Subject: Observation drone for field teams

Hello,

We make field equipment for mountain rescue, forestry and fire services, and sell it from our catalogue. Customers keep asking for an electric quadcopter with a stabilised zoom camera that one person can carry on their back. We expect to build 200 a year.

It should stay up for an hour and weigh no more than 6 kg at take-off. Packed, no piece may be longer than 700 mm, with the propellers left on. A damaged arm, a leg or an empty battery must be changed in the field without tools.

The camera should look all the way round without ever having to turn back, and from 15° above the horizon to straight down. We already stock the camera: a 10x zoom block of 63 x 32 x 42 mm and 77 g, on 12 V. Keep it at least 75 mm off the ground. Our ground station works at 2.4 GHz, and teams want live pictures from 5 km.

It flies in rain and dust (IP53) and in wind of 10 m/s. Normal landings are at up to 0.7 m/s, often on stones.

Parts and assembly together should stay under 4,000 euros, as public buyers compare prices closely.

We have a small machine shop, an assembly room and an electronics bench. Our usual suppliers do castings, composites, sheet metal, plastics, rubber, springs, extrusions, 3D printing, forgings and circuit boards.

Could you send us a design with your reasoning?

Kind regards,
Head of product, field equipment

**Design reasoning**

## An hour in the air on 6 kg

Mass and endurance pull against each other, so I start there. At 6.2 kg each rotor lifts 15 N in hover. A 590 mm propeller sweeps 0.27 m², so the ideal power is 15.3^1.5 / √(2 x 1.225 x 0.273) = 73 W. With usual propeller and motor losses that is about 125 W, or 530 W for four rotors and the electronics.

Thirty 21700 cells of 5.8 Ah hold 30 x 3.6 x 5.8 = 626 Wh. An hour takes 530 Wh and leaves 15%.

The other load cases:

- **Gusts:** 30 N peak thrust per rotor, 120 N in all, twice the weight.
- **Landing at 0.7 m/s:** I estimate 68 N at each foot. That is about 4.5 g, so the 2.6 kg battery presses on its seat with about 115 N, taken as 120 N.

## Choices that set the layout

| Question | Rejected | Chosen |
|---|---|---|
| Propeller | 26 inch: with 25 mm between discs, arm and blade pack to 707 mm | 23 inch, drawn 590 mm across: 328 + 295 = 623 mm |
| Frame | Four arms in one plane: needs a joint at the centre, where bending peaks at 30 N x 435 mm = 13 N m | Two beams crossed at different heights, both unbroken at the centre |
| Packing | Folding arms: a damaged arm stays on its hinge | Arms that unplug |
| Cells | Lithium-polymer pouches at about 180 Wh/kg: 3.5 kg | Cylindrical cells at 290 Wh/kg: 2.2 kg |
| Beam tube | Carbon: about 0.18 kg lighter, but dearer | Drawn aluminium |
| Camera axes | Three: a further motor and frame on an aircraft that is already heavy | Pan and tilt |

The cost aim decided the tube, but the check below shows that mass must overrule it. The 1.75 m of box section weighs 0.45 kg in aluminium.

## Two beams, two rotor planes

The lower beam runs under the hub and the upper one through it, with the hub's 1.6 mm floor between them. The battery lies on top, along the upper beam. Upright motors on that beam would strike the pack: their blade tips reach in to 435 - 295 = 140 mm from the centre, and at that height the pack's ends stand just over 140 mm out. I therefore hang those motors upside down. The rotor planes end up 105 mm apart, and the discs clear each other by 25 mm in plan.

The tube is 36 x 48 mm with a 0.6 mm wall. Stress is low, about 16 MPa at the hub's cable holes and three times that at their edges, so stiffness sets the section. I estimate the first bending of an arm at 95 Hz, against 59 Hz for a rotor at 3,550 rpm. The two blades pass the arm twice per turn, however, and meet 95 Hz at about 2,850 rpm. To lie above 2 x 59 = 118 Hz, the arm must become (118 / 95)² = 1.54 times as stiff for its mass, and then pass a vibration test.

Each motor drives its propeller directly. Hover needs about 100 W at 2,400 rpm, or 0.4 N m, which is the motor's rating. Peak thrust needs 0.4 x 30 / 15.3 = 0.78 N m of the 0.8 available, so hardly anything is left over. A stronger motor must replace it unless a test stand shows less torque and a cool enough winding.

## Arms, legs and battery without tools

**Arms.** Each arm slides 50 mm over a spigot in the hub's beam. A connector mates as it goes home, and one M4 thumb screw locks it. The connector is turned with the motor, so an arm with the wrong rotation won't seat.

**Legs.** Each leg plugs into a 40 mm deep socket with a sprung latch. The tube is 12 x 0.8 mm in 7075. The side load of 68 N x sin 30.5° = 34.5 N acts 466 mm from the ferrule. That gives 16 N m on a section modulus of 74 mm³, or about 220 MPa, against a yield near 500 MPa. The foot gives about 18 mm, which softens the landing.

**Battery.** Two pins, set 10 mm off the centre line, locate the pack. A reversed pack stops on them, 9 mm above the socket. Two sliders snap under studs that are tied through pillars to the lower beam, so the lid doesn't carry the pull when someone lifts the aircraft by its battery.

## Holding the picture still

The payload hangs below the lower beam on four silicone dampers, with a steel tether as a backup. Pan is endless through a slip ring, and tilt runs from 20° up to 100° down. Both axes use the same 0.1 N m hollow motor.

The head weighs 0.30 kg and balances within about 1.3 mm of its axis, so gravity asks for only 0.004 N m. Yoke and head have a pan inertia of roughly 0.001 kg m², so the motor reaches 120°/s in about 20 ms.

## What 200 a year asks of the pieces

| Pieces | Material | Process | What it asks of the shape |
|---|---|---|---|
| Hub tub, collars, leg brackets | PA6-GF30 | Injection moulding | Draft, even walls, slides for openings |
| Hub lid; battery case | ASA; PC-ABS V0 | Injection moulding | 1.3 mm walls, rounded roots |
| Feet | EPDM | Rubber moulding | One parting at the sole |
| Beams, arms, tips | 6061-T6, to become carbon | Sawn box tube, drilled in a jig | Straight cuts, round holes |
| Motor seats, yoke arms | 6061-T6 | Milling | Pockets open to the cutter |
| Legs | 7075-T6 | Sawn tube | Plain ends |
| Head shells, pod, latches, rails, noses | PA12 | Nylon powder printing | No draft; room for print tolerance |
| Lamp lenses | Opal resin | Resin printing | Passes light |
| Isolator plates | Phenolic laminate | Routing | Flat outlines |
| Gaskets | Closed-cell foam | Laser | Flat rings and arches |

Moulds go to the shells of hub and battery and to loaded pieces used four at a time. Intricate pieces, the head shells among them, are printed, which saves their tooling. Motors, propellers, speed controllers, cells, radio, receivers, slip ring, connectors and fasteners are bought.

## Wires through thin tubes

Hover draws 530 / 21.6 = 25 A from the pack and about 6 A per arm. Each arm has a 20 A fuse. Supply leads enter the beams on one side of the hub and signals on the other, through rubber grommets in the upper beam and through lipped holes in the hub's floor into the lower one. Slack is coiled in each arm, so its plug can be drawn out of the mouth for soldering.

The two antennas hang from the lower beam, 590 mm apart and clear of the battery. The satellite receivers sit in a pod on one upper arm, away from the pack's currents.

## Keeping rain out

Most foam seals are 3 mm thick and squeezed to 2 mm by hard stops, so screw torque doesn't matter. The head has 1.5 mm seals squeezed to 1 mm, and a lip running in a groove at each pivot. Hub and head breathe through membranes.

## Assembly and service

The hub comes first: brackets, beams, collars, boards and spigots. The payload is built on the bench and hung in its neck with one thumb screw. The lid then closes the hub. Arms are built and wired on the bench before they are plugged in. The battery goes on last, because it powers the aircraft. Lifting it off isolates everything.

## Check against the brief

| Target | Verdict |
|---|---|
| One hour | To be tested: 626 Wh / 530 W = 71 min to empty |
| 6 kg | Missed: 6.23 kg, of which the battery is 2.61. Before release, beams, arms and tips must change to carbon tube, with the arms' stiffness, the hold of the rivet nuts, the insulation of aluminium fittings against corrosion and the cooling of speed controllers and radio worked out afresh. At least another 6.23 - 0.18 - 6.00 = 0.05 kg has to come out of other pieces |
| 700 mm packed, propellers on | Met: 623 mm |
| Carried on one person's back | Not shown: a carrier for the pieces must be designed, and isn't in the model yet |
| Arm, leg and battery changed without tools | Met: one thumb screw per arm, one latch per leg, two sliders on the battery |
| Endless pan; 15° up to straight down | Met: 20° up, 100° down |
| Stocked camera | Met: drawn at 63 x 32 x 42 mm, sits on a slotted shelf |
| 75 mm under the camera | Met: 112 mm when standing, less about 4 mm as the legs flex. In a landing at 0.7 m/s the legs give 18 mm and the dampers stretch up to the 6 mm that the tether allows, which leaves 112 - 18 - 6 = 88 mm. Legs 30 mm shorter would hold the camera 30 x cos 30.5° = 26 mm lower and give 15 mm, which would leave only 86 - 15 - 6 = 65 mm |
| 5 km at 2.4 GHz | To be tested, once the link budget is worked out at the legal transmit power |
| IP53 | To be tested |
| 10 m/s wind | To be tested for steady hold and flying time |
| Landing at 0.7 m/s | To be tested by drops. With four feet down at once the leg tube has margin, 220 of 500 MPa. On stones fewer land first; that load is still to be worked out, and must set the tube's wall |
| 4,000 euros | Not costed, so parts and assembly must be priced before release; printed pieces serve it, carbon tube works against it |

The carbon tube and the further saving of 0.05 kg aren't in the model yet.

Weak spots, all still open:

- Carbon tube would recover most of the excess mass, but not all of it.
- The motors are open, with only varnish on their windings, and the pan stage has a narrow gap in place of a seal. Both must pass the IP53 test, or get potted windings and a labyrinth.
- Without a roll axis, the horizon leans when the aircraft banks. The buyer has yet to be asked whether it must stay level, which takes a third axis.
- The legs cross the view at four pan headings and the antennas at two, and the lower rotors' blades can enter the picture when the camera looks up. If the teams can't work round that, legs and antennas must move and the upward tilt be cut toward 15°.
- The pod arm also fits the opposite spigot, where its receivers have no leads. A white dot therefore marks this arm, and another the hub beside its own spigot; the two lower arms are alike and need no mark. The flight board must also refuse to start the motors unless both receivers answer; that firmware isn't in the model yet.

design.py (build123d, millimetres) builds the pieces and their assembly, and ends with product, the parts list, where each made piece names the folder of its shop programs. Its other words: bodies: what moves as one, the first standing still; joins: how the copies of a body hold; joints: a tree, each at 0 in the pose drawn; stops: copies that meet at the end of a range; springs: their two ends; cables: drawn only; order: each copy with the way it comes from, and how far; show: about six seconds of the product at work; yearly: how many are made in a year; spec: the ratings, loads, sizes and flows of such a product; drives: what moves each axis; tools: tool points with their payload; balances: it walks, flies, swims or balances; harnesses: wires and cables with their ends, holds and runs, cut to length. Part 1 of 4:

FILE: design.py
"""Observation quadcopter: two crossed box beams, a hub with the battery on top, four plug-in legs and a pan-and-tilt camera."""

from functools import cache
from math import cos, radians, sin, tan

from build123d import *


CUT, KEEP = Mode.SUBTRACT, Mode.INTERSECT
CENTRE = [(0, 0)]


def corners(x, y):
    return [(x, y), (-x, y), (-x, -y), (x, -y)]


def pair(x, y):
    return [(x, y), (-x, -y)]


def circle_of(d, count=4, first=45):
    return [(d / 2 * cos(radians(first + k * 360 / count)), d / 2 * sin(radians(first + k * 360 / count))) for k in range(count)]


def shifted(points, by):
    return [(x + by[0], y + by[1]) for x, y in points]


def swung(points, angle):
    return [tuple(Vector(p).rotate(Axis.Z, angle))[:2] for p in points]


# Holes and draft
M4, M4_FREE, M3, M3_FREE, M25, M25_FREE = 4, 4.2, 3, 3.4, 2.5, 2.9
ST22_PILOT, ST22_FREE, ST22_HEAD, ST29_PILOT = 1.75, 2.5, 4.8, 2.3
TAP_DRILL = {M3: 2.5, M25: 2.05}
INSERT_D, INSERT_L = 4, 6
RIVET_D, RIVET_L, RIVET_HEAD, RIVET_HEAD_T = 5, 7, 6, 0.4  # thin-head blind rivet nut M3
DRAFT, PIN_DRAFT = 1, 0.55
BLEND, EDGE_R, RIB_BLEND = 0.6, 1.3, 0.4  # radii of the mouldings: inside corners, the edges behind them, and roots behind faces that show
GASKET_T, GASKET_GAP, GASKET_W = 3, 2, 4  # closed-cell foam, squeezed by a third

MOTOR_R, SEAM_R = 435, 350
ARM_W, ARM_H, ARM_R = 36, 48, 5
ARM_WALL, BOND = 0.6, 0.1  # an arm first bends at about 95 Hz, and the rotors reach 59 Hz
SLEEVE = ARM_WALL + BOND
HUB_Z, FLOOR = 464, 1.6
LOWER_Z, UPPER_Z = HUB_Z - ARM_H / 2, HUB_Z + FLOOR + ARM_H / 2
COLLAR_R, COLLAR_L, COLLAR_WALL, COLLAR_EAR, COLLAR_SCREW = 96, 22, 2.5, 4, 27
NUT_PLATE, NUT_PITCH = (10, 25, 3), 8.5
PORT_X, PORT_Z, PORT_D, PORT_BORE = (-55, 0, 55), 8, 18, 15  # cable ports across the upper beam
DROP_Y, DROP_D, DROP_LIP, DROP_LIP_H = 29, 20, 22.4, 1.5  # cable ways from the hub into the lower beam; their lips locate it and cover its edges
SPRUE_PAD = 7  # the tub's gate lies in a hole of the lower beam
WAY_D, POD_WAYS, BUNDLE_D, FEED_D, COAX_D = 14, pair(0, 2.5), 2.3, 2.7, 1.4  # sealed cable ways to pod, neck and saddles

# Arm joints: x outward from the end of the hub's beam
UPPER_END, LOWER_END = 124, COLLAR_R + COLLAR_L / 2  # the arms part beside the hub's wall and at the collars
STUB_IN, STUB_OUT, NOSE_END = 20, 50, 53  # the spigot is bonded into the beam, and the arm slides over it
LOCK_X, LOCK_L, LOCK_KNOB, LOCK_NUT, LOCK_WASHER = 37, 6, (16, 3.5), (7, 3.2), (9, 4.3, 0.8)  # thumb screw on top of each arm
MATE, MATE_FLANGE, MATE_HOLES, MATE_L, MATE_BACK = (22, 14), (36, 14, 1.5), pair(14.5, 0), 9, 8  # arm connector
BULKHEAD_X, BULKHEAD_T, SEAL_LAND = NOSE_END + MATE_L, 1.2, 4.6
BULKHEAD_SCREW = [(BULKHEAD_X + 4, 0)]

# Arm tips: x outward from the motor's axis, z toward the motor
SLANT, SLANT_X = 50, 2
JOINER_L = 36
MOTOR_HOLES = circle_of(25)  # motor base: four M3 on 25
ESC, ESC_X, ESC_HOLES, BULLET_X, BULLET_PITCH = (34, 24, 7), -49, pair(0, 9), 10, 7
SEAT_HOLES = shifted(ESC_HOLES, (ESC_X, 0))
LEAD_X, LEAD_D, LEAD_BORE = -19, 10, 4.8
SEAT_FROM, SEAT_TO, SEAT_W, SEAT_R, SEAT_STEP, SEAT_H = -56, 27, 32, 6, 10, 16
SEAT_TOP_X, SEAT_TOP_L, SEAT_TOP_R, SEAT_VENT, SEAT_VENT_D = -6, 44, 12, (-22, 4.5), 5
SEAT_WALL = 1.2
BACKING_FROM, BACKING_TO, BACKING_W, BACKING_T = -54, 14, 26, 2
CAP_L, CAP_W, CAP_R, CAP_H, LENS_H = 77, 39, 6, 7, 10
CAP_WALL, CAP_RIM, CAP_SPIGOT, TIP_FRAME_T = 1.4, 3.4, 4.4, 3
CAP_SCREW, CAP_SEAT = [(31.5, 0)], 4
HOOK_X, HOOK_Y, HOOK_L = -28.2, 9, 1.8
LAMP_BOARD, LAMP_HOLES = (50, 24, 1), pair(21.5, 0)

# Motor and propeller: z from the motor's base
BELL_D, BELL_FROM, BELL_TO, BELL_TOP, PROP_SEAT = 67, 7, 24, 29, 35
SHAFT_D, SLOTS, POLES, STATOR_D, STATOR_FROM, STATOR_TO = 6, 24, 28, 60, 11, 18
PROP_HOLES, PROP_PILOT = pair(6, 0), 4  # propeller seat: 4 mm pilot, two M3 at 12
PROP_HUB_T, PROP_PLATE, PROP_WASHER = 4.5, (58, 23, 1), (28, 12, 1)
# radius, leading edge, trailing edge, pitch angle, thickness, edge thickness, rise
BLADE = [(0, 12, -12, 0, 4.5, 4.5, 0), (30, 12, -12, 0, 4.5, 4.5, 0), (45, 15, -18, 10, 3.8, 2, 0), (65, 20, -35, 16, 2.8, 1, 0),
         (90, 23, -40, 17, 2.3, 0.8, 0), (125, 23, -36, 14, 2, 0.8, 0.2), (165, 21, -29, 11, 1.8, 0.8, 0.5), (205, 18, -22, 9, 1.6, 0.8, 0.9),
         (240, 14, -16, 8, 1.4, 0.8, 1.3), (270, 9, -12, 7, 1.2, 0.8, 1.7), (295, 2, -8, 6, 1, 0.8, 2)]
PROP_ANGLES = (70, 59, 63, -20)

# Hub: z from its underside
TUB_W, TUB_R, TUB_FLARE, TUB_EDGE = 220, 35, 13, 3
RIM_L, RIM_W, RIM_R = 242, 234, 44
CROWN_TOP, CROWN_R, LID_WALL, LID_SKIRT, LID_BEAD = 69, 266, 1.3, 10, 0.8
DECK_SEAL, WASHER = (68, 30), (7, 3.2, 0.5)
TUB_RIM_R = CROWN_R - LID_WALL - GASKET_GAP
RIB_H, RIB_T, LEG_RIB_T, BOARD_Z = 11, 1, 1.4, 13
DECK_L, DECK_W, DECK_Z = 160, 64, 82
LONG_PILLARS, SHORT_PILLARS = corners(COLLAR_R, COLLAR_SCREW), corners(COLLAR_SCREW, COLLAR_R)
LONG_PILLAR, SHORT_PILLAR = 55, 45
LONG_TOP, SHORT_TOP = FLOOR + COLLAR_EAR + LONG_PILLAR, FLOOR + SHORT_PILLAR
DECK_SEAL_Z = DECK_Z - GASKET_GAP
GUIDES, GUIDE_D, GUIDE_H, GUIDE_PLAY = [(73, 10), (-73, 10)], 10, 16, 0.15  # off the middle: a reversed pack stops 9 mm above the socket
GUIDE_WALL, GUIDE_TIP = 1.8, 2.2
CATCH_AT, CATCH_BOSS, CATCH_PILLAR, PILLAR_END = pair(-NUT_PITCH, 59.5), 13, 60, 8
CATCH_SEAT = FLOOR + CATCH_PILLAR + LID_WALL
STUD_FOOT = CATCH_SEAT + WASHER[2]
GROMMET_NECK, GROMMET_LIP = 4.5, 1.5
SOCKET, SOCKET_FLANGE, SOCKET_HOLES = (30, 12), (50, 12, 1.6), pair(21, 0)  # battery connector
SOCKET_FOOT, SOCKET_LEDGE, SOCKET_BOSS, SOCKET_PROUD, SOCKET_FLOAT, SOCKET_PLAY = 54, 74.5, 10.5, 7, 1, 0.4  # it floats on two grommets in a well of the deck
SOCKET_Z = SOCKET_LEDGE + GROMMET_LIP
POWER_AT, POWER_BOARD, POWER_HOLES = (22, -64), (116, 48, 1.6), corners(54, 20)
PILLAR_WAY, PILLAR_WAY_D = (CATCH_AT[1][0] - POWER_AT[0], CATCH_AT[1][1] - POWER_AT[1]), 7  # a catch's pillar passes through the power board
FLIGHT_AT, FLIGHT_BOARD, FLIGHT_HOLES = (40, 65), (86, 50, 1.6), corners(38, 20)
RADIO_AT, RADIO, RADIO_HOLES = (-52, 47), (56, 40, 11), pair(0, 24)
PLUG_AT, PLUG_FOOT, PLUG_L, PLUG_W, PLUG_T = (-7.5, 48), 11, 52, 14, 6  # leads the radio's heat into the lower beam
PAD_L, PAD_T = 30, 1.5
PLUG_TOP = BOARD_Z - 0.8 * PAD_T
VENT_AT, VENT_HOLE = (40, 28), 4.5

# Battery: z from its underside
PACK_Z = HUB_Z + DECK_Z
PACK_FLOOR, PACK_RIM, PACK_TOP = (131, 45), (143, 57), (135, 51.5)  # half length, half width
PANEL_FOOT, PANEL_TOP = (133.5, 50.5), (131, 48)
PACK_RIM_Z, PACK_BAND_Z, PACK_PANEL_Z, PACK_H = 31, 40, 47, 150
PACK_BOW, PACK_R, PACK_STEP = 5, 8, 1.2
SIDE_PANEL, END_PANEL = (96, 116), (24, 36)  # half widths at the bottom and at the top
PACK_WALL = 1.3
BASE_H, PACK_JOINT_Z, PACK_SEAT_Z = PACK_RIM_Z - GASKET_GAP, 27.5, 26  # the screw bosses meet at the joint and set the gasket's squeeze
PACK_SIDE_SCREWS, PACK_END_SCREWS = corners(84, 51.5), corners(136.5, 24)
PACK_SCREWS = PACK_SIDE_SCREWS + PACK_END_SCREWS
CELL_D, CELL_L, SERIES, PARALLEL = 21.3, 70, 6, 5  # 21700 cells, 626 Wh
GROUP_PITCH, ROW_PITCH, CELL_Z = 38, 20, 48
GROUP_X = [(k - (SERIES - 1) / 2) * GROUP_PITCH for k in range(SERIES)]
GROUP = [((-1) ** row * GROUP_PITCH / 4, CELL_Z + row * ROW_PITCH) for row in range(PARALLEL)]
HOLDER_Y, HOLDER_T, HOLDER_L, HOLDER_H, HOLDER_FOOT, PAD_H = 27, 1.5, 236, 143.5, 56, 8
HOLDER_FEET, HOLDER_SLOT = corners(HOLDER_FOOT, HOLDER_Y), (26.4, HOLDER_T + 2 * BLEND + 0.2, 6)  # the holders stand in slots of the base
BRACE_AT = [(GROUP_X[0], 0), (GROUP_X[-1] + GROUP_PITCH / 2, 0)]  # a rib across the base at each end of the lowest row takes the cells' side loads
BRACE_T, BRACE_H, BRACE_NOTCH, BRACE_LEAD_IN, COVER_RIBS = 1.7, 39, HOLDER_T + 0.4, 5, pair(90, 0)
BRACE = [(39, PACK_WALL / 2), (33, BRACE_H), (22, BRACE_H), (17, 16)]  # half of a rib; its low middle leaves room for the cell leads
BUS_T, BUS_W, BUS_TAB_Z = 0.2, 12, 24
BUTTON_D, BUTTON_H, CELL_RING = 9, 0.8, (20.5, 11, 0.4)  # a fish-paper ring covers the can's rim round each plus pole
FUSE_D, FUSE_L, FUSE_LEAD, BEAD = 2.8, 7, 5, (2.4, 4, 8)  # tap fuses and cell thermistors
BATTERY_BOARD, BATTERY_HOLES, BATTERY_BOARD_Z = (130, 46, 1.6), corners(34, 19), 11
BATTERY_PADS, BATTERY_PAD_D, BLADE_PIN_X, BLADE_PIN_D = pair(-60, 0), 4.4, 9.5, 3.5
RAIL_L, RAIL_Y, RAIL_SCREWS = 70, 43, corners(30, 39)

# Battery catches: from the foot of a stud, y outward
STUD_D, STUD_HEAD, STUD_TIP, STUD_NECK, STUD_RIM, STUD_L = 7, 16, 6, 9.5, 11.5, 18
STUD_TAP, STUD_SLOT = 7.5, 1.5
WEDGE, CATCH_BITE, CATCH_TRAVEL, CATCH_RESERVE = 14, 3, 3.6, 1.4  # the wedge locks itself, and draws the pack down on the deck
CATCH_W, CATCH_T, CATCH_Z, CATCH_FROM, CATCH_TO = 26, 5, 6.6, -18.5, 16
CATCH_CASE, CATCH_CASE_Z, CATCH_PIN, CATCH_PIN_D = (30, 11, 10), 4.4, (11.7, 2.5), 2  # width, reach and height of its case
CATCH_SPRING_Y, CATCH_SPRING_L, CATCH_SPRING_D, CATCH_WIRE = -24.5, 13.5, 4, 0.5  # 6 N shut, 10 N pressed

# Legs: z up the leg's axis from where it meets the hub, x outward
LEG_TOP_R, LEG_LEAN, LEG_D = 85, 30.5, 12
LEG_WALL = 0.8
LEG_TURNS = (45, 135, 225, 315)
LEG_REACH = HUB_Z / cos(radians(LEG_LEAN))
FLANGE_HOLES, FLANGE_T, FLANGE_RIDGE = [(41, 0), (-12, 17), (-12, -17)], 3.5, 0.2
SOCKET_D, SOCKET_BORE, MOUTH, BAND_D, BAND_L = 20, 14.2, 68, 22, 10
SOCKET_BLEND = 1.5  # where socket, web and flange meet
PIVOT, PIVOT_D, EYE = (10.5, -59), 3, (25, -39)
NOTCH_X, NOTCH_FROM, NOTCH_TO, TOOTH_PLAY = 4.8, -51, -45.6, 0.3
KEY_W, KEY_L, KEY_X, KEY_PLAY = 4.8, 6, 7.3, 0.2  # a key at the socket's mouth enters a slot in the ferrule's flange
LATCH_OPEN, LATCH_STOP = 14, 12.4
SPRING_Z, SPRING_L, SPRING_D, SPRING_WIRE = -65.5, 11.5, 5, 0.8  # 17 N shut and 27 N open, or 5 to 9 N at the pad
FERRULE_D, FERRULE_TOP, FERRULE_END, FERRULE_FLANGE, LEG_FROM = 14, -28, -72, 18, -54
LEG_L, FOOT_D, FOOT_H, FOOT_SLEEVE = 478, 25, 15, 17

# Antennas and pod
ANTENNA_R, ANTENNA_L, SADDLE_H, SADDLE_T, SADDLE_SCREW = 295, 208, 37, 3, 30
SMA_D, SMA_HOLE, SMA_AF, SMA_L = 6.35, 6.6, 8, 10  # SMA thread, 1/4-36
DRAIN_D, SADDLE_DRAIN, POD_DRAINS, HEAD_DRAIN, FACE_DRAIN = 2, (9.5, 0), pair(0, 17), (4, 0), (30, -36)
POD_X, POD_L, POD_W, POD_SEAM, POD_H = 270, 132, 46, 22, 42
POD_WALL, POD_FEET, POD_FOOT_T, POD_SCREWS, RECEIVER_X, RECEIVER_Z = 1.2, pair(15, 0), 2.5, pair(57, 0), 37, 12

# Payload mount: about the pan axis
PAYLOAD_Y, NECK_TOP = 18, HUB_Z - ARM_H
NECK_W, NECK_L, NECK_R, NECK_H, NECK_FLANGE, NECK_SHIFT, NECK_SCREW = 44, 92, 8, 57, (36, 146, 2.5), -7, 63
NECK_HOLES = shifted(corners(NUT_PITCH, NECK_SCREW), (0, NECK_SHIFT))
NECK_LEDGE, NECK_RIB, NECK_RIB_Y = (1.5, 3), (6, 2, 32), 36
NECK_WALL, SPIGOT_H = 1.2, 14
FRAME_Z, FRAME_W, FRAME_SKIRT, PLATE_T = NECK_TOP - NECK_H, 124, 15, 2
MIDDLE_Z, GUARD_W, POST_L = 327, 108, 22
DAMPERS, DAMPER_NECK, POSTS = circle_of(108, first=0), 8, corners(48, 48)
TETHER_AT, TETHER_Z = (34, 34), (FRAME_Z + 4, MIDDLE_Z - 10)
GIMBAL_D, GIMBAL_L, GIMBAL_BORE, STATOR_L = 40, 28, 12.7, 12  # gimbal motor
STATOR_HOLES, ROTOR_HOLES = circle_of(32), circle_of(24)  # M2.5

# Yoke and head: about the crossing of pan and tilt
TILT_Z, YOKE_TOP = 199, MIDDLE_Z - GIMBAL_L
YOKE_Y, YOKE_T, YOKE_W, YOKE_END_D, BRIDGE_T = 67, 5, 69, 58, 2.5
YOKE_H = YOKE_TOP - BRIDGE_T - TILT_Z
YOKE_SKIN, YOKE_SEAT_D, YOKE_SEAT, YOKE_TAP = 1, 53, 3.5, 7
YOKE_WINDOW, YOKE_ARCH, CABLE_X = ((13.5, 29), (18.5, 74)), 78, -10
BRIDGE_HOLES = corners(26, YOKE_Y - YOKE_T / 2)
PIVOT_CAP, PIVOT_CAP_HOLES = (54, 34, 15), pair(0, 21)  # base, end, height
HEAD_MID, HEAD_SIDE = [(49, 44), (36, 71), (12, 86), (0, 87)], [(42, 42), (31, 63), (9, 74), (0, 75)]  # quarter outlines
HEAD_FLAT, HEAD_Y, BOSS_Y, BOSS_D = 39, 50, 54.5, 75
SEAM_GASKET, SEAM_GAP = 1.5, 1  # closed-cell foam, squeezed by a third
HEAD_SCREWS = corners(43, 46)
HEAD_BOSS, HEAD_PILOT, HEAD_FREE = 4.2, 5, 2.9  # the room takes up the 0.5 by which two printed halves differ across their screws
HEAD_WALL, HEAD_OPENING, DAM_H = 1.3, 44, 5
RING_Y, RING_D = BOSS_Y + 1, 59
LIP_D, LIP_T, LIP_H, LIP_GAP = 56, 1, 3.5, 0.5  # labyrinth: a lip on the head runs in a groove of each pivot ring
TILT_UP, TILT_DOWN, OVERTRAVEL = 20, 100, 4
LUG_R, LUG_FLANK, LUG_LEAN, LUG_H = 26, 11, 15, 3.2  # tilt stops: each flank's distance from the axis and its lean
BEZEL_D, BEZEL_T, BEZEL_MOUTH, LENS_D, BEZEL_HOLES = 78, 6, 61, 46, circle_of(70)
GLASS_D, GLASS_T, BEZEL_PILOT = 52, 1.5, 6
CRADLE_X, CRADLE_T, CRADLE_H, CRADLE_Y, CHEEK_R = 34.5, 1.5, 34, RING_Y - GIMBAL_L, 21
CRADLE_HOLES, SHELF_W, SHELF_END, CAMERA_HOLES = corners(14, 10), 28, -21, [(-12, 0), (3, 0)]
CAMERA, CAMERA_X, CAMERA_NOSE = (48, 32, 42), 6, 15  # set back to balance the head
ACCESS_D = 5  # lets a driver through the idler cheek to the tilt motor
IDLER, IDLER_Y, IDLER_SEAT, IDLER_JOURNAL = (10, 19, 5), 30.5, 18.99, 10.005  # bearing 6800, K7 seat and k5 journal
HOUSING_D, HOUSING_T, HOUSING_PILOT, HOUSING_BORE, HOUSING_HOLES = 36, 4, 18, 16, pair(0, 14.5)
AXLE_BORE = 7
GIMBAL_BOARD, GIMBAL_HOLES, GIMBAL_BOARD_Z = (56, 36, 1.2), pair(24, 0), 46


# ---------------------------------------------------------------- features

def rod(d, z0, z1, at=CENTRE, on=Plane.XY, taper=0, mode=Mode.ADD):
    """Round bosses or holes from z0 to z1; taper narrows them toward z1."""
    if taper < 0:
        return rod(d - 2 * abs(z1 - z0) * tan(radians(taper)), z1, z0, at, on, -taper, mode)
    with BuildSketch(on.offset(z0)) as sketch:
        with Locations(*at):
            Circle(d / 2)
    return extrude(sketch.sketch, z1 - z0, taper=taper, mode=mode)


def rounded(l, w, r, z=0, at=CENTRE, on=Plane.XY):
    with BuildSketch(on.offset(z)) as sketch:
        with Locations(*at):
            RectangleRounded(l, w, r) if r else Rectangle(l, w)
    return sketch.sketch


def pad(l, w, r, z0, z1, at=CENTRE, on=Plane.XY, taper=0, mode=Mode.ADD):
    """Rectangular pads or pockets with corner radius r; taper narrows them toward z1."""
    return extrude(rounded(l, w, r, z0, at, on), z1 - z0, taper=taper, mode=mode)


def outline(points, r=0, on=Plane.XY):
    """A polygon with rounded corners."""
    clockwise = sum(a[0] * b[1] - a[1] * b[0] for a, b in zip(points, points[1:] + points[:1])) < 0
    with BuildSketch(on) as sketch:
        Polygon(*(points[::-1] if clockwise else points), align=None)
        if r:
            fillet(sketch.vertices(), r)
    return sketch.sketch


def prism(points, z0, z1, on=Plane.XY, r=0, taper=0, mode=Mode.ADD):
    return extrude(outline(points, r, on.offset(z0)), z1 - z0, taper=taper, mode=mode)


def hexagon(across, z0, z1, mode=Mode.ADD, at=CENTRE[0]):
    return prism(shifted(circle_of(across / cos(radians(30)), 6, 0), at), z0, z1, mode=mode)


def dee(size, grow, z0, z1, mode=Mode.ADD):
    """A connector's polarised section: both corners of one long side are cut off."""
    l, w, cut = size[0] / 2 + grow, size[1] / 2 + grow, 3.5 + 0.6 * grow
    return prism([(l, -w), (l, w - cut), (l - cut, w), (cut - l, w), (-l, w - cut), (-l, -w)], z0, z1, r=1, mode=mode)


def hoop(d, bore, z0, z1, at=CENTRE, on=Plane.XY, mode=Mode.ADD):
    with BuildSketch(on.offset(z0)) as sketch:
        with Locations(*at):
            Circle(d / 2)
            Circle(bore / 2, mode=CUT)
    return extrude(sketch.sketch, z1 - z0, mode=mode)


def rivet_seats(places, z=0, way=1):
    """Recesses for the heads of rivet nuts, in a face that lies on a beam."""
    return rod(RIVET_HEAD + 0.4, z, z + way * RIVET_HEAD_T, places, mode=CUT)


def turned(profile, mode=Mode.ADD):
    """A profile of (radius, z) revolved about z."""
    return revolve(outline(profile, on=Plane.XZ), Axis.Z, mode=mode)


def rib(a, b, top, foot, t=RIB_T):
    """A drafted rib from a to b."""
    a, b = Vector(a), Vector(b)
    across = Plane(a, x_dir=Vector(0, 0, 1).cross(b - a), z_dir=b - a)
    root = t / 2 + abs(top - foot) * tan(radians(DRAFT))
    return prism([(-root, foot), (root, foot), (t / 2, top), (-t / 2, top)], 0, (b - a).length, across)


def boss(d, floor, top, at):
    """Drafted bosses that blend into the floor."""
    r = d / 2
    section = outline([(0, floor - 0.5), (r + BLEND, floor - 0.5), (r + BLEND, floor), (r, floor), (r - (top - floor) * tan(radians(DRAFT)), top), (0, top)], on=Plane.XZ)
    with BuildPart() as one:
        revolve(section, Axis.Z)
        fillet(creases(one), BLEND)
    with Locations(*at):
        add(one.part)


def creases(piece, inside=True):
    """The sharp inside corners of a piece, or its sharp outside edges."""
    first_face, found = {}, []
    for face in piece.faces():
        for edge in face.edges():
            other = first_face.setdefault(edge, face)
            if other is not face:
                turn = other.normal_at(edge @ 0.5).cross(face.normal_at(edge @ 0.5)).dot(edge % 0.5)
                if (turn if inside else -turn) > sin(radians(30)):
                    found.append(edge)
    return ShapeList(found)


def blend_skin(skin, depth, z0, z1):
    """Rounds a skin between two heights so that the wall stays even; depth is 0 on the outside of the wall and 1 on its inside."""
    change = depth * (EDGE_R - BLEND)
    fillet(creases(skin).filter_by_position(Axis.Z, z0, z1), BLEND + change)
    fillet(creases(skin, inside=False).filter_by_position(Axis.Z, z0, z1 + 1), EDGE_R - change)


def flat_piece(sketch, t):
    with BuildPart() as piece:
        extrude(sketch, t)
    return piece.part


def plate(size, r, holes, d):
    """A rounded rectangle with holes of one size."""
    with BuildSketch() as sketch:
        RectangleRounded(*size[:2], r)
        with Locations(*holes):
            Circle(d / 2, mode=CUT)
    return sketch.sketch


def gasket_plan(l, w, r):
    with BuildSketch() as sketch:
        RectangleRounded(l, w, r)
        RectangleRounded(l - 2 * GASKET_W, w - 2 * GASKET_W, r - GASKET_W, mode=CUT)
    return sketch.sketch


# ---------------------------------------------------------------- beams and arm tips

def arm_section(inset, x0, x1, mode=Mode.ADD, taper=0):
    return pad(ARM_W - 2 * inset, ARM_H - 2 * inset, ARM_R - inset, x0, x1, on=Plane.YZ, taper=taper, mode=mode)


def box_tube(x0, x1, inset=0):
    arm_section(inset, x0, x1)
    arm_section(inset + ARM_WALL, x0, x1, CUT)


# Beams and arms lie along their own x. Holes: (diameter, places) in the top and in the bottom wall.
ROOT_HOLES = corners(COLLAR_R, NUT_PITCH)
UPPER_HOLES = {-1: [(M3_FREE, ROOT_HOLES)]}
LOWER_HOLES = {1: [(DROP_LIP + BOND, pair(DROP_Y, 0)), (SPRUE_PAD + 1, CENTRE), (RIVET_D, swung(CATCH_AT, -90))],
               -1: [(WAY_D, [(PAYLOAD_Y, 0)]), (RIVET_D, [(PAYLOAD_Y + y, x) for x, y in NECK_HOLES])]}
UPPER_ARM_L, LOWER_ARM_L = SEAM_R - UPPER_END, SEAM_R - LOWER_END
POD_AT, SADDLE_AT, LOCK_AT = (POD_X - UPPER_END, 0), (ANTENNA_R - LOWER_END, 0), [(LOCK_X, 0)]
SPIGOT_HOLES = {1: [(M4_FREE, LOCK_AT)]}
FRONT_ARM_HOLES = {1: SPIGOT_HOLES[1] + [(ST22_FREE, BULKHEAD_SCREW)]}
POD_ARM_HOLES = {1: FRONT_ARM_HOLES[1] + [(WAY_D, [POD_AT]), (RIVET_D, shifted(POD_FEET, POD_AT))]}
ANTENNA_ARM_HOLES = {**FRONT_ARM_HOLES, -1: [(WAY_D, [SADDLE_AT]), (RIVET_D, shifted(pair(SADDLE_SCREW, 0), SADDLE_AT))]}
TIP_HOLES = {1: [(M3_FREE, MOTOR_HOLES + SEAT_HOLES), (LEAD_D, [(LEAD_X, 0)])]}


def wall_holes(holes):
    for side, groups in holes.items():
        for d, places in groups:
            rod(d, side * (ARM_H / 2 - ARM_R), side * ARM_H / 2, places, mode=CUT)


def make_upper_beam():
    with BuildPart() as beam:
        box_tube(-UPPER_END, UPPER_END)
        wall_holes(UPPER_HOLES)
        rod(PORT_D, -ARM_W, ARM_W, [(x, PORT_Z) for x in PORT_X], Plane.XZ, mode=CUT)
    return beam.part


def drilled_tube(x0, x1, holes):
    with BuildPart() as piece:
        box_tube(x0, x1)
        wall_holes(holes)
    return piece.part


def make_lower_beam():
    return drilled_tube(-LOWER_END, LOWER_END, LOWER_HOLES)


def make_front_arm():
    return drilled_tube(0, UPPER_ARM_L, FRONT_ARM_HOLES)


def make_pod_arm():
    return drilled_tube(0, UPPER_ARM_L, POD_ARM_HOLES)


def make_antenna_arm():
    return drilled_tube(0, LOWER_ARM_L, ANTENNA_ARM_HOLES)


def make_arm_spigot():
    """The thumb screw pins the arm on it, and squeezes both top walls together."""
    with BuildPart() as spigot:
        box_tube(-STUB_IN, STUB_OUT, SLEEVE)
        wall_holes(SPIGOT_HOLES)
    return spigot.part


MATING = Plane((0, 0, 0), x_dir=(0, 0, -1), z_dir=(1, 0, 0))  # the arm connector stands on end
LOCK_NUT_Z = ARM_H / 2 - SLEEVE - ARM_WALL - LOCK_NUT[1]


def connector_seat(x, way):
    """Window and screw bosses behind the face at x."""
    rod(4.6, x, x + 6.5 * way, MATE_HOLES, MATING)
    rod(ST22_PILOT, x, x + 5.6 * way, MATE_HOLES, MATING, mode=CUT)
    pad(MATE[0] + 0.4, MATE[1] + 0.4, 1, x, x + 3 * way, on=MATING, mode=CUT)


def make_spigot_nose():
    """Leads the arm onto the spigot, and carries the socket and the thumb screw's nut."""
    tongue = LOCK_X - 6
    with BuildPart() as nose:
        arm_section(2 * SLEEVE, STUB_OUT - 6, STUB_OUT)
        arm_section(SLEEVE, STUB_OUT, NOSE_END, taper=20)
        arm_section(2 * SLEEVE + 1, 0, NOSE_END - BULKHEAD_T, CUT)
        pad(NOSE_END - 1 - tongue, 11, 0, LOCK_NUT_Z - 3, ARM_H / 2 - 2 * SLEEVE, [((NOSE_END - 1 + tongue) / 2, 0)])
        hexagon(LOCK_NUT[0] + 0.3, LOCK_NUT_Z, ARM_H, CUT, LOCK_AT[0])
        rod(M4 + 0.6, LOCK_NUT_Z - 1.8, ARM_H, LOCK_AT, mode=CUT)
        connector_seat(NOSE_END, -1)
    return nose.part


def make_bulkhead():
    """Closes the arm behind the spigot, and carries the plug and the seal."""
    face = NOSE_END + GASKET_GAP
    with BuildPart() as bulkhead:
        arm_section(SLEEVE, face, BULKHEAD_X + BULKHEAD_T)
        chamfer(bulkhead.edges().group_by(Axis.X)[-1], 0.5)
        arm_section(SLEEVE + 0.9, face + 1, BULKHEAD_X, CUT)
        arm_section(SEAL_LAND, face, BULKHEAD_X, CUT)
        pad(7, 5, 0, ARM_H / 2 - 8, ARM_H / 2 - SLEEVE, shifted(BULKHEAD_SCREW, (-0.5, 0)))
        rod(ST22_PILOT, ARM_H / 2 - 7.1, ARM_H / 2, BULKHEAD_SCREW, mode=CUT)
        connector_seat(BULKHEAD_X, 1)
    return bulkhead.part


def make_arm_seal():
    with BuildPart() as seal:
        for inset, mode in ((2 * SLEEVE, Mode.ADD), (SEAL_LAND, CUT)):
            pad(ARM_H - 2 * inset, ARM_W - 2 * inset, ARM_R - inset, 0, GASKET_T, mode=mode)
    return seal.part


MOUTH_OF_TIP = Pos(SLANT_X, 0, 0) * Rot(0, 90 + SLANT, 0)  # z out of the slanted end, x away from the motor


def make_arm_tip():
    with BuildPart() as tip:
        box_tube(SEAM_R - MOTOR_R, ARM_H)
        split(bisect_by=Plane(MOUTH_OF_TIP), keep=Keep.BOTTOM)
        wall_holes(TIP_HOLES)
    return tip.part


def make_joiner():
    """A sleeve inside the seam of tip and arm."""
    with BuildPart() as joiner:
        box_tube(-JOINER_L / 2, JOINER_L / 2, SLEEVE)
    return joiner.part


NUT_HOLES = pair(0, NUT_PITCH)


def make_nut_plate():
    return flat_piece(plate(NUT_PLATE, 2, NUT_HOLES, M3), NUT_PLATE[2])


def make_backing_plate():
    """Spreads the motor screws' load and the speed controller's heat into the arm's wall."""
    with BuildPart() as backing:
        pad(BACKING_TO - BACKING_FROM, BACKING_W, 3, 0, BACKING_T, [((BACKING_FROM + BACKING_TO) / 2, 0)])
        pad(LEAD_D + 8, LEAD_D + 4, 3, 0, BACKING_T, [(LEAD_X - 2, 0)], mode=CUT)
        rod(16, 0, BACKING_T, mode=CUT)
        rod(M3_FREE, 0, BACKING_T, MOTOR_HOLES + SEAT_HOLES, mode=CUT)
    return backing.part


def seat_base():
    return rounded(SEAT_TO - SEAT_FROM, SEAT_W, SEAT_R, at=[((SEAT_FROM + SEAT_TO) / 2, 0)])


def seat_top():
    return rounded(SEAT_TOP_L, SEAT_W, SEAT_TOP_R, at=[(SEAT_TOP_X, 0)])


def seat_window():
    """Passes the shaft end, the leads and their grommet between the four screw pillars."""
    with BuildSketch() as sketch:
        for x, l, w in ((SEAT_TOP_X, 41, 12), (0, 12, 29), (LEAD_X, 14, 20)):
            add(rounded(l, w, 2.5, at=[(x, 0)]))
    return sketch.sketch


def seat_pockets():
    with BuildSketch() as sketch:
        for x, l, w in ((-29, 34, SEAT_W - 2 * SEAT_WALL), (19, 14, SEAT_W - 2 * SEAT_WALL), (-47, 15, 12)):
            add(rounded(l, w, 5, at=[(x, 0)]))
    return sketch.sketch


def make_motor_seat():
    with BuildPart() as seat:
        extrude(seat_base(), SEAT_STEP)
        extrude(seat_top(), SEAT_H)
        extrude(seat_window(), SEAT_H, mode=CUT)
        extrude(seat_pockets(), SEAT_STEP - SEAT_WALL, mode=CUT)
        rod(M3_FREE, 0, SEAT_H, MOTOR_HOLES + SEAT_HOLES, mode=CUT)
        rod(SEAT_VENT_D, -SEAT_W, SEAT_W, [SEAT_VENT], Plane.XZ, mode=CUT)
    return seat.part


def make_tip_frame():
    """Bonded into the slanted mouth; holds cap and lamp board. The motor's screws and plugs are reached through its window."""
    with BuildPart() as frame:
        pad(67, ARM_W, 0, -TIP_FRAME_T, 0, [(1.5, 0)])
        rod(5.5, -5.5, 0, LAMP_HOLES)
        rod(5.5, -7.5, 0, CAP_SCREW)
        pad(ARM_W - 2 * SLEEVE, ARM_H - 2 * SLEEVE, ARM_R - SLEEVE, -CAP_L, CAP_L, on=Plane(MOUTH_OF_TIP.inverse() * Plane.YZ.location), mode=KEEP)
        pad(36, 29, 3, -6, 0, mode=CUT)
        pad(9, 10, 2, -6, 0, corners(25, HOOK_Y), mode=CUT)
        rod(ST22_PILOT, -6.3, 0, LAMP_HOLES + CAP_SCREW, mode=CUT)
    return frame.part


def cap_skin(h, inset=0):
    with BuildPart() as skin:
        pad(CAP_L - 2 * inset, CAP_W - 2 * inset, CAP_R - inset, 0, h - inset, taper=3)
        fillet(skin.edges().group_by(Axis.Z)[-1], 3 - inset)
    return skin.part


def cap_notch(h, grow=0, mode=CUT):
    """The recess for the screw's head, open to the end."""
    w = ST22_HEAD + 0.4 + 2 * grow
    return pad(w + 10, w, w / 2 - 0.1, h, CAP_SEAT - grow, shifted(CAP_SCREW, (5, 0)), taper=DRAFT, mode=mode)


def tip_cover(h):
    """Two hooks slide under the tip frame, and one screw holds the other end; hooks and spigot set the gasket's squeeze."""
    nose, under = HOOK_X - 1 - HOOK_L, -TIP_FRAME_T
    with BuildPart() as cover:
        pad(19, 9, 4.4, GASKET_GAP, h, shifted(CAP_SCREW, (5, 0)), taper=-DRAFT)
        extrude(rounded(CAP_L, CAP_W, CAP_R, GASKET_GAP) - rounded(CAP_L - 2 * CAP_RIM, CAP_W - 2 * CAP_RIM, CAP_R - CAP_RIM, GASKET_GAP), CAP_WALL)
        add(cap_skin(h, CAP_WALL / 2), mode=KEEP)
        add(cap_skin(h) - cap_skin(h, CAP_WALL))
        split(bisect_by=Plane.XY.offset(GASKET_GAP))
        rod(CAP_SPIGOT, 0, GASKET_GAP, CAP_SCREW)
        cap_notch(h)
        rod(ST22_FREE, 0, h, CAP_SCREW, mode=CUT)
        for y in (HOOK_Y, -HOOK_Y):
            pad(4.6, 4.6, 0, h - CAP_WALL / 2, GASKET_GAP, [(HOOK_X - HOOK_L / 2, y)], taper=DRAFT)
            pad(2.2, 4, 0, GASKET_GAP, under - 2, [(HOOK_X, y)], taper=DRAFT)
            prism([(HOOK_X, under), (nose, under), (nose, under - 0.7), (HOOK_X - 1, under - 2), (HOOK_X, under - 2)], -y - 1.8, 1.8 - y, Plane.XZ)
    return cover.part


def make_tip_cap():
    return tip_cover(CAP_H)


def make_lamp_lens():
    return tip_cover(LENS_H)


def make_tip_gasket():
    with BuildPart() as gasket:
        extrude(gasket_plan(CAP_L, CAP_W, CAP_R), GASKET_T)
        pad(11, 9, 3, 0, GASKET_T, shifted(CAP_SCREW, (1, 0)))
        rod(CAP_SPIGOT + 0.2, 0, GASKET_T, CAP_SCREW, mode=CUT)
    return gasket.part


def collar_arch(grow=0):
    """The opening for the beam, or with grow the outside of the strap."""
    top, foot = ARM_W / 2 + grow, ARM_W / 2 + grow + ARM_H * tan(radians(DRAFT))
    with BuildPart() as arch:
        prism([(-foot, 0), (foot, 0), (top, ARM_H + grow), (-top, ARM_H + grow)], -COLLAR_L, COLLAR_L, Plane.YZ)
        fillet(arch.edges().filter_by(Axis.X).group_by(Axis.Z)[-1], ARM_R + grow)
        prism([(-COLLAR_L / 2, 0), (COLLAR_L / 2, 0), (8, ARM_H + 4), (-8, ARM_H + 4)], -ARM_W, ARM_W, Plane.XZ, mode=KEEP)
    return arch.part


def make_collar():
    with BuildPart() as collar:
        add(collar_arch(COLLAR_WALL))
        pad(COLLAR_L - 4, 2 * COLLAR_SCREW + 11, 6, 0, COLLAR_EAR, taper=2)
        add(collar_arch(), mode=CUT)
        rod(M3_FREE, 0, COLLAR_EAR, pair(0, COLLAR_SCREW), mode=CUT)
    return collar.part


# ---------------------------------------------------------------- rotors

def blade_section(row):
    """Cambered side up, for a blade that runs anticlockwise."""
    x, lead, trail, angle, t, edge, rise = row
    camber = (t - edge) / 2 + 0.02 * (lead - trail) * bool(angle)

    def point(y, up):
        return x, y, rise + y * tan(radians(angle)) + up

    with BuildLine() as section:
        Spline(point(lead, edge / 2), point((lead + trail) / 2, camber + t / 2), point(trail, edge / 2))
        Line(point(trail, edge / 2), point(trail, -edge / 2))
        Spline(point(trail, -edge / 2), point((lead + trail) / 2, camber - t / 2), point(lead, -edge / 2))
        Line(point(lead, -edge / 2), point(lead, edge / 2))
    return Face(section.wire())


@cache
def blade():
    with BuildPart() as one:
        loft([blade_section(row) for row in BLADE[1:]])
    return one.part


def make_upper_propeller():
    with BuildPart() as prop:
        pad(2 * BLADE[1][0], 2 * BLADE[1][1], 0, -PROP_HUB_T / 2, PROP_HUB_T / 2)
        with PolarLocations(0, 2):
            add(blade())
        rod(PROP_PILOT + 0.1, -PROP_HUB_T, PROP_HUB_T, mode=CUT)
        rod(M3 + 0.2, -PROP_HUB_T, PROP_HUB_T, PROP_HOLES, mode=CUT)
    return prop.part


def make_lower_propeller():
    with BuildPart() as prop:
        add(make_upper_propeller())
        mirror(about=Plane.XZ, mode=Mode.REPLACE)
    return prop.part


def hub_plate(size):
    with BuildPart() as piece:
        extrude(plate(size, 2, PROP_HOLES, M3_FREE), size[2])
        rod(PROP_PILOT + 0.3, 0, size[2], mode=CUT)
    return piece.part


def make_propeller_plate():
    return hub_plate(PROP_PLATE)


def make_propeller_washer():
    return hub_plate(PROP_WASHER)


# ---------------------------------------------------------------- hub

def crown(r, mode=KEEP):
    """A cylinder about the axis of the lid's arch."""
    return rod(2 * r, -RIM_L, RIM_L, [(0, CROWN_TOP - CROWN_R)], Plane.YZ, mode=mode)


def rim(grow, taper, mode=Mode.ADD):
    """The plan of the tub's rim, drawn down from the top of the arch."""
    lean = CROWN_TOP * tan(radians(taper))
    return loft([rounded(RIM_L + 2 * g, RIM_W + 2 * g, RIM_R + g, z) for g, z in ((grow - lean, -1), (grow, CROWN_TOP + 1))], ruled=True, mode=mode)


@cache
def tub_skin(inset=0):
    with BuildPart() as skin:
        flare = [(z * tan(radians(TUB_FLARE)) - inset, z) for z in (inset, CROWN_TOP)]
        loft([rounded(TUB_W + 2 * g, TUB_W + 2 * g, TUB_R + g, z) for g, z in flare], ruled=True)
        fillet(skin.edges().group_by(Axis.Z)[0], TUB_EDGE - inset)
        rim(-inset, DRAFT, KEEP)
    return skin.part


def beam_window(x0, x1, mode=CUT):
    return pad(ARM_W + 0.4, ARM_H + 0.3, ARM_R, x0, x1, [(0, FLOOR + (ARM_H + 0.3) / 2)], Plane.YZ, mode=mode)


LEG_BOSSES = [swung(shifted(FLANGE_HOLES, (LEG_TOP_R, 0)), turn) for turn in LEG_TURNS]
NOSE_SCREWS, HEEL_SCREWS = [three[0] for three in LEG_BOSSES], [p for three in LEG_BOSSES for p in three[1:]]
LEG_SCREWS = NOSE_SCREWS + HEEL_SCREWS
BOARD_BOSSES = shifted(POWER_HOLES, POWER_AT) + shifted(FLIGHT_HOLES, FLIGHT_AT) + shifted(RADIO_HOLES, RADIO_AT)


def make_hub_tub():
    with BuildPart() as tub:
        for k, (outer, left, right) in enumerate(LEG_BOSSES):  # ribs lead the legs' loads into the walls
            ahead, aside = swung([(RIM_W / 4, 0), (0, RIM_W / 4)], LEG_TURNS[k] - 45)
            to_walls = [(p, Vector(p) + way) for p, way in ((outer, ahead), (outer, aside), (right, ahead), (left, aside))]
            for a, b in [(outer, left), (outer, right), (outer, Vector(outer) * 1.2), *to_walls]:
                rib(a, b, RIB_H - 0.5, FLOOR / 2, LEG_RIB_T)
        for k in (0, 2):
            rib(LEG_BOSSES[k][1], LEG_BOSSES[k + 1][2], RIB_H - 1, FLOOR / 2)
        add(tub_skin(FLOOR * 0.6), mode=KEEP)
        add(tub_skin() - tub_skin(FLOOR))
        crown(TUB_RIM_R)
        rod(2 * INSERT_D + 0.4, FLOOR / 2, RIB_H, LEG_SCREWS, taper=DRAFT)
        fillet(creases(tub).filter_by_position(Axis.Z, 0, RIB_H - 2), BLEND)
        rod(INSERT_D, RIB_H - INSERT_L - 1, RIB_H, HEEL_SCREWS, mode=CUT)
        boss(6.4, FLOOR, BOARD_Z, BOARD_BOSSES)
        rod(ST29_PILOT + 0.1, BOARD_Z, FLOOR + 1, BOARD_BOSSES, taper=PIN_DRAFT, mode=CUT)
        rod(M3_FREE, 0, RIB_H, LEG_SCREWS + LONG_PILLARS + SHORT_PILLARS + ROOT_HOLES + CATCH_AT, mode=CUT)
        rivet_seats(CATCH_AT)
        rod(SPRUE_PAD, 0, -DROP_LIP_H, taper=5)
        rod(DROP_LIP, 0, -DROP_LIP_H, pair(0, DROP_Y), taper=5)
        rod(DROP_D, -DROP_LIP_H, FLOOR, pair(0, DROP_Y), taper=DRAFT, mode=CUT)
        pad(PLUG_FOOT + 0.6, PLUG_W + 0.6, 0.5, 0, FLOOR, [PLUG_AT], mode=CUT)
        rod(VENT_HOLE, 0, FLOOR, [VENT_AT], mode=CUT)
        beam_window(-RIM_L, RIM_L)
    return tub.part


@cache
def lid_skin(inset=0):
    with BuildPart() as skin:
        rim(0.2 + LID_WALL - inset, -DRAFT)
        crown(CROWN_R - inset)
        pad(DECK_L + 3 - 2 * inset, DECK_W + 3 - 2 * inset, 12 - inset, CROWN_TOP - 8, DECK_Z - inset, taper=4)
        pad(*[size + 1 + 2 * inset for size in DECK_SEAL], 6.5 + inset, DECK_Z, DECK_SEAL_Z - inset, taper=4, mode=CUT)
        pad(*[size + 2 * (SOCKET_FLOAT + inset) for size in SOCKET_FLANGE[:2]], 3 + inset, DECK_Z, SOCKET_LEDGE - inset, taper=DRAFT, mode=CUT)
        blend_skin(skin, inset / LID_WALL, 0, DECK_Z)
    return skin.part


def lid_wells(grow=0, mode=CUT):
    """Flat seats for the eight lid screws."""
    return [rod(8.8 + 2 * grow, top + 10, top + LID_WALL - grow, places, taper=3, mode=mode)
            for places, top in ((LONG_PILLARS, LONG_TOP), (SHORT_PILLARS, SHORT_TOP))]


def guide_pins(inset=0):
    """They locate and key the pack."""
    r, shoulder = GUIDE_D / 2 - inset, DECK_Z + GUIDE_H / 2
    lean = GUIDE_H / 2 * tan(radians(DRAFT))
    profile = [(0, DECK_Z - 2 - inset), (r + lean / 2, DECK_Z - 2 - inset), (r - lean, shoulder), (GUIDE_TIP / 2, DECK_Z + GUIDE_H - 2 * inset)]
    with BuildPart() as pin:
        turned(profile + [(0, profile[-1][1])])
    return [Pos(place) * pin.part for place in GUIDES]

def make_hub_lid():
    with BuildPart() as cups:
        lid_wells(LID_WALL, Mode.ADD)
        for x, y in LONG_PILLARS:  # ribs lead the battery's weight from the deck into the pillars
            rib((0.65 * x, 0.74 * y), (0.96 * x, 0.97 * y), LONG_TOP + 0.5, DECK_Z, 0.8)
        pad(0.8 * DECK_L, DECK_W, 0, LONG_TOP, DECK_Z, taper=2 * DRAFT, mode=CUT)
        add(lid_skin(LID_WALL / 2), mode=KEEP)
    with BuildPart() as lid:
        rim(0.2 + LID_WALL + LID_BEAD, -DRAFT)
        crown(CROWN_R - LID_SKIRT / 2)
        add(lid_skin())
        crown(CROWN_R - LID_SKIRT, CUT)
        add(lid_skin(LID_WALL), mode=CUT)
        add(cups.part)
        lid_wells()
        rod(6.4, SOCKET_LEDGE - LID_WALL / 2, SOCKET_LEDGE - SOCKET_BOSS, SOCKET_HOLES, taper=DRAFT)
        fillet(creases(lid), RIB_BLEND)
        rod(CATCH_BOSS, CATCH_SEAT - 3.4, CATCH_SEAT, CATCH_AT)  # flat seats between the catches' pillars and studs
        rod(CATCH_BOSS - 2 * LID_WALL, CATCH_SEAT, CROWN_TOP, CATCH_AT, mode=CUT)
        rod(CATCH_BOSS - 2 * LID_WALL, 0, CATCH_SEAT - LID_WALL, CATCH_AT, mode=CUT)
        rod(ST29_PILOT + 0.1, SOCKET_LEDGE, SOCKET_LEDGE - SOCKET_BOSS + 1.2, SOCKET_HOLES, taper=PIN_DRAFT, mode=CUT)
        pad(*[size + 2 * SOCKET_FLOAT for size in SOCKET], 0, SOCKET_LEDGE - 2, SOCKET_LEDGE + 1, mode=CUT)
        rod(GUIDE_D + 3, DECK_Z - 3, DECK_Z - LID_WALL / 2, GUIDES)
        add(guide_pins())
        add(guide_pins(GUIDE_WALL), mode=CUT)
        rod(M3_FREE, 0, DECK_Z, LONG_PILLARS + SHORT_PILLARS + CATCH_AT, mode=CUT)
    return lid.part


def make_lid_gasket():
    with BuildPart() as under_lid:
        extrude(gasket_plan(RIM_L, RIM_W, RIM_R), CROWN_TOP)
        crown(CROWN_R - LID_WALL)
    with BuildPart() as gasket:
        thicken(under_lid.faces().sort_by(Axis.Z)[-1], -GASKET_T)
    return gasket.part


def make_deck_seal():
    return flat_piece(gasket_plan(*DECK_SEAL, 6), GASKET_T)  # round the battery connector


PLUG_END = PLUG_FOOT / 2 - PLUG_L


def make_heat_plug():
    """Its foot passes through the hub's floor and is bonded to the lower beam; its bar reaches under the radio."""
    with BuildPart() as plug:
        pad(PLUG_FOOT, PLUG_W, 0, 0, PLUG_TOP)
        pad(PLUG_L, PLUG_W, 0, PLUG_TOP - PLUG_T, PLUG_TOP, [(PLUG_END + PLUG_L / 2, 0)])
    return plug.part


def under_head(r):
    """The height of the wedge under a stud's head, at radius r."""
    return STUD_NECK + (r - STUD_D / 2) * tan(radians(WEDGE))


def make_catch():
    """A slider with a window round the stud. The stud's cone pushes its tooth aside, and the spring wedges it under the head."""
    r, top = STUD_HEAD / 2, CATCH_Z + CATCH_T
    tooth, root, far = r - CATCH_BITE, r + 2, r + CATCH_TRAVEL + 0.4
    window = [(-tooth - 1.4, CATCH_Z), (-tooth, CATCH_Z + 2), (-tooth, under_head(tooth)), (-root, under_head(root)), (-root, top), (far, top), (far, CATCH_Z)]
    notch = CATCH_PIN_D + CATCH_RESERVE + CATCH_TRAVEL + 0.3
    with BuildPart() as catch:
        pad(CATCH_W, CATCH_TO - CATCH_FROM, 2, CATCH_Z, top, [(0, (CATCH_FROM + CATCH_TO) / 2)])
        prism(window, -r - 0.5, r + 0.5, Plane.YZ, mode=CUT)
        pad(CATCH_SPRING_D + 0.6, CATCH_SPRING_L, 0, CATCH_Z, top, [(0, CATCH_SPRING_Y + CATCH_SPRING_L / 2)], mode=CUT)
        pad(2 * CATCH_PIN_D, notch, 0, CATCH_Z, top, shifted([CATCH_PIN], (0.7, (notch - CATCH_PIN_D) / 2 - CATCH_RESERVE)), mode=CUT)
    return catch.part


def make_catch_spring():
    return tube(CATCH_SPRING_D, CATCH_SPRING_D - 2 * CATCH_WIRE, CATCH_SPRING_L)


def make_catch_stud():
    """Clamps the lid on the catch's pillar, which ties it to the lower beam."""
    r = STUD_HEAD / 2
    with BuildPart() as stud:
        turned([(0, 0), (STUD_D / 2, 0), (STUD_D / 2, STUD_NECK), (r, under_head(r)), (r, STUD_RIM), (STUD_TIP / 2, STUD_L), (0, STUD_L)])
        rod(M3, 0, STUD_TAP, mode=CUT)
        rod(TAP_DRILL[M3], 0, STUD_TAP + 2, mode=CUT)
        pad(STUD_HEAD, STUD_SLOT, 0, STUD_L - STUD_SLOT, STUD_L, mode=CUT)
    return stud.part


# ---------------------------------------------------------------- battery

def pack_plan(half, z, inset=0):
    """Straight sides and bowed ends."""
    l, w = half[0] - inset, half[1] - inset
    with BuildSketch(Plane.XY.offset(z)) as plan:
        with BuildLine():
            for s in (1, -1):
                Line((-s * (l - PACK_BOW), -s * w), (s * (l - PACK_BOW), -s * w))
                ThreePointArc((s * (l - PACK_BOW), -s * w), (s * l, 0), (s * (l - PACK_BOW), s * w))
        make_face()
        fillet(plan.vertices(), PACK_R - inset)
    return plan.sketch


@cache
def base_skin(inset=0):
    with BuildPart() as skin:
        loft([pack_plan(PACK_FLOOR, 0, inset), pack_plan(PACK_RIM, BASE_H, inset)], ruled=True)
        split(bisect_by=Plane.XY.offset(inset))
        fillet(skin.edges().group_by(Axis.Z)[0], 2 - inset)
    return skin.part


def guide_pockets(grow=0, mode=CUT):
    """A round hole and a slot for the deck's guide pins."""
    d, depth = GUIDE_D + 2 * (GUIDE_PLAY + grow), GUIDE_H + 0.5 + grow
    with BuildSketch() as sketch:
        with Locations(GUIDES[0]):
            Circle(d / 2)
        with Locations(GUIDES[1]):
            SlotCenterToCenter(2, d)
    return extrude(sketch.sketch, depth, taper=DRAFT, mode=mode)


def pack_braces():
    """They reach up to the lower edges of both cell holders."""
    with BuildPart() as braces:
        pad(BRACE_T, 2 * PACK_FLOOR[1], 0, PACK_WALL / 2, BRACE_H, BRACE_AT, taper=PIN_DRAFT)
        prism(BRACE + [(-y, z) for y, z in BRACE[::-1]], -HOLDER_L, HOLDER_L, Plane.YZ, mode=KEEP)
    return braces.part


def holder_notches(ribs, mouth, floor):
    """Notches with a lead-in, in cross ribs, for the edges of both cell holders."""
    width = BRACE_NOTCH + 2 * abs(mouth - floor) * tan(radians(BRACE_LEAD_IN))
    for side in pair(0, HOLDER_Y):
        pad(2 * BRACE_T, width, 0, mouth, floor, shifted(ribs, side), taper=BRACE_LEAD_IN, mode=CUT)


def make_pack_base():
    with BuildPart() as base:
        rod(ST22_HEAD + 1 + 2 * PACK_WALL, 0, BASE_H + 1, PACK_SCREWS, taper=DRAFT)
        add(base_skin(PACK_WALL / 2), mode=KEEP)
        add(base_skin() - base_skin(PACK_WALL))
        guide_pockets(PACK_WALL, Mode.ADD)
        guide_pockets()
        pad(*[size + 2 * RIB_T for size in HOLDER_SLOT[:2]], RIB_T, PACK_WALL / 2, HOLDER_SLOT[2], HOLDER_FEET, taper=DRAFT)
        rod(4.8, PACK_WALL / 2, BATTERY_BOARD_Z, BATTERY_HOLES, taper=DRAFT)
        add(pack_braces())
        holder_notches(BRACE_AT, BRACE_H, HOLDER_LOW - BLEND)
        pad(*HOLDER_SLOT[:2], 0, HOLDER_SLOT[2], PACK_WALL, HOLDER_FEET, taper=DRAFT, mode=CUT)
        fillet(creases(base), BLEND)
        rod(ST22_HEAD + 1, 0, PACK_SEAT_Z, PACK_SCREWS, taper=DRAFT, mode=CUT)
        rod(ST22_FREE, 0, PACK_RIM_Z, PACK_SCREWS, mode=CUT)
        rod(4.7, PACK_JOINT_Z, PACK_RIM_Z, PACK_SCREWS, mode=CUT)  # pilots for the cover's bosses
        rod(ST22_PILOT, 3, BATTERY_BOARD_Z, BATTERY_HOLES, mode=CUT)
        rod(M3 + 0.2, 0, 3, RAIL_SCREWS, mode=CUT)
        pad(SOCKET[0] + 4.4, SOCKET[1] + 4.4, 3, 0, 3, mode=CUT)
    return base.part


def cover_panels(low, high, plane, inset):
    """What two opposite sunk panels take from the cover: deep at the foot, shallow at the top."""
    half = [(low + inset, PACK_PANEL_Z - inset), (high + 2 + inset, PACK_H + 12)]
    with BuildPart() as panels:
        prism(half + [(-u, z) for u, z in half[::-1]], -PACK_H, PACK_H, plane, r=6 + inset)
        loft([pack_plan(PANEL_FOOT, PACK_RIM_Z, inset), pack_plan(PANEL_TOP, PACK_H + 1, inset)], ruled=True, mode=CUT)
    return panels.part


@cache
def cover_skin(inset=0):
    with BuildPart() as skin:
        loft([pack_plan(PACK_RIM, PACK_RIM_Z, inset + PACK_STEP), pack_plan(PACK_TOP, PACK_H, inset)], ruled=True)
        split(bisect_by=Plane.XY.offset(PACK_H - inset), keep=Keep.BOTTOM)
        fillet(skin.edges().group_by(Axis.Z)[-1], 2 - inset)
        add(cover_panels(*SIDE_PANEL, Plane.XZ, inset), mode=CUT)
        add(cover_panels(*END_PANEL, Plane.YZ, inset), mode=CUT)
        blend_skin(skin, inset / PACK_WALL, PACK_BAND_Z, PACK_H)
        loft([pack_plan(PACK_RIM, PACK_RIM_Z, inset), pack_plan(PACK_RIM, PACK_BAND_Z - inset, inset + 0.5)], ruled=True)
    return skin.part


def make_pack_cover():
    root = PACK_PANEL_Z + 12
    with BuildPart() as shell:
        add(cover_skin() - cover_skin(PACK_WALL))
        pad(PACK_WALL, 2 * HOLDER_Y + 12, 0, PACK_H - PACK_WALL / 2, HOLDER_H - 4, COVER_RIBS, taper=DRAFT)  # across both cell holders
        holder_notches(COVER_RIBS, HOLDER_H - 4, HOLDER_H + 1)
        fillet(creases(shell), RIB_BLEND)
    with BuildPart() as cover:
        rod(4.4, PACK_RIM_Z, root, PACK_SCREWS, taper=-DRAFT)
        for x, y in PACK_SCREWS:  # ribs tie the bosses to the wall
            rib((x, y), (x, 1.2 * y) if (x, y) in PACK_SIDE_SCREWS else (1.1 * x, y), PACK_RIM_Z + 1, root)
        add(cover_skin(PACK_WALL / 2), mode=KEEP)
        add(shell.part)
        rod(4.4, PACK_JOINT_Z, PACK_RIM_Z, PACK_SCREWS)
        rod(ST22_PILOT + 0.1, PACK_JOINT_Z, PACK_JOINT_Z + 9, PACK_SCREWS, taper=PIN_DRAFT, mode=CUT)
    return cover.part


def make_pack_gasket():
    return flat_piece(pack_plan(PACK_RIM, 0) - pack_plan(PACK_RIM, 0, 3), GASKET_T)


CELLS = [p for x in GROUP_X for p in shifted(GROUP, (x, 0))]
HOLDER_LOW = CELL_Z - CELL_D / 2 - 4


def make_cell_holder():
    half = [(HOLDER_FOOT - 18, HOLDER_LOW), (HOLDER_FOOT - 12, PACK_WALL), (HOLDER_FOOT + 12, PACK_WALL), (HOLDER_FOOT + 18, HOLDER_LOW),
            (HOLDER_L / 2, HOLDER_LOW), (HOLDER_L / 2, HOLDER_H)]
    with BuildPart() as holder:
        prism(half + [(-x, z) for x, z in half[::-1]], 0, HOLDER_T, r=3)
        rod(CELL_D + 2 * BOND, 0, HOLDER_T, CELLS, mode=CUT)
    return holder.part


def bus_plate(groups):
    """A strip down each column of cells, three cross bars and a solder tab."""
    columns = sorted({x + u for x in groups for u, _ in GROUP})
    with BuildSketch() as sketch:
        for x in groups:
            for rows in (GROUP[::2], GROUP[1::2]):
                add(rounded(BUS_W, rows[-1][1] - rows[0][1] + BUS_W, 2, at=[(x + rows[0][0], GROUP[2][1])]))
        add(rounded(columns[-1] - columns[0], BUS_W - 4, 0, at=[(0, z) for _, z in GROUP[1:4]]))
        add(rounded(BUS_W, CELL_Z - BUS_TAB_Z, 2, at=[(columns[-1], (CELL_Z + BUS_TAB_Z) / 2)]))
    return flat_piece(sketch.sketch, BUS_T)


def make_link_plate():
    return bus_plate((-GROUP_PITCH / 2, GROUP_PITCH / 2))


def make_end_plate():
    return bus_plate((0,))


def make_pack_pad():
    return flat_piece(rounded(30, 2 * HOLDER_Y + 12, 3), PAD_H)
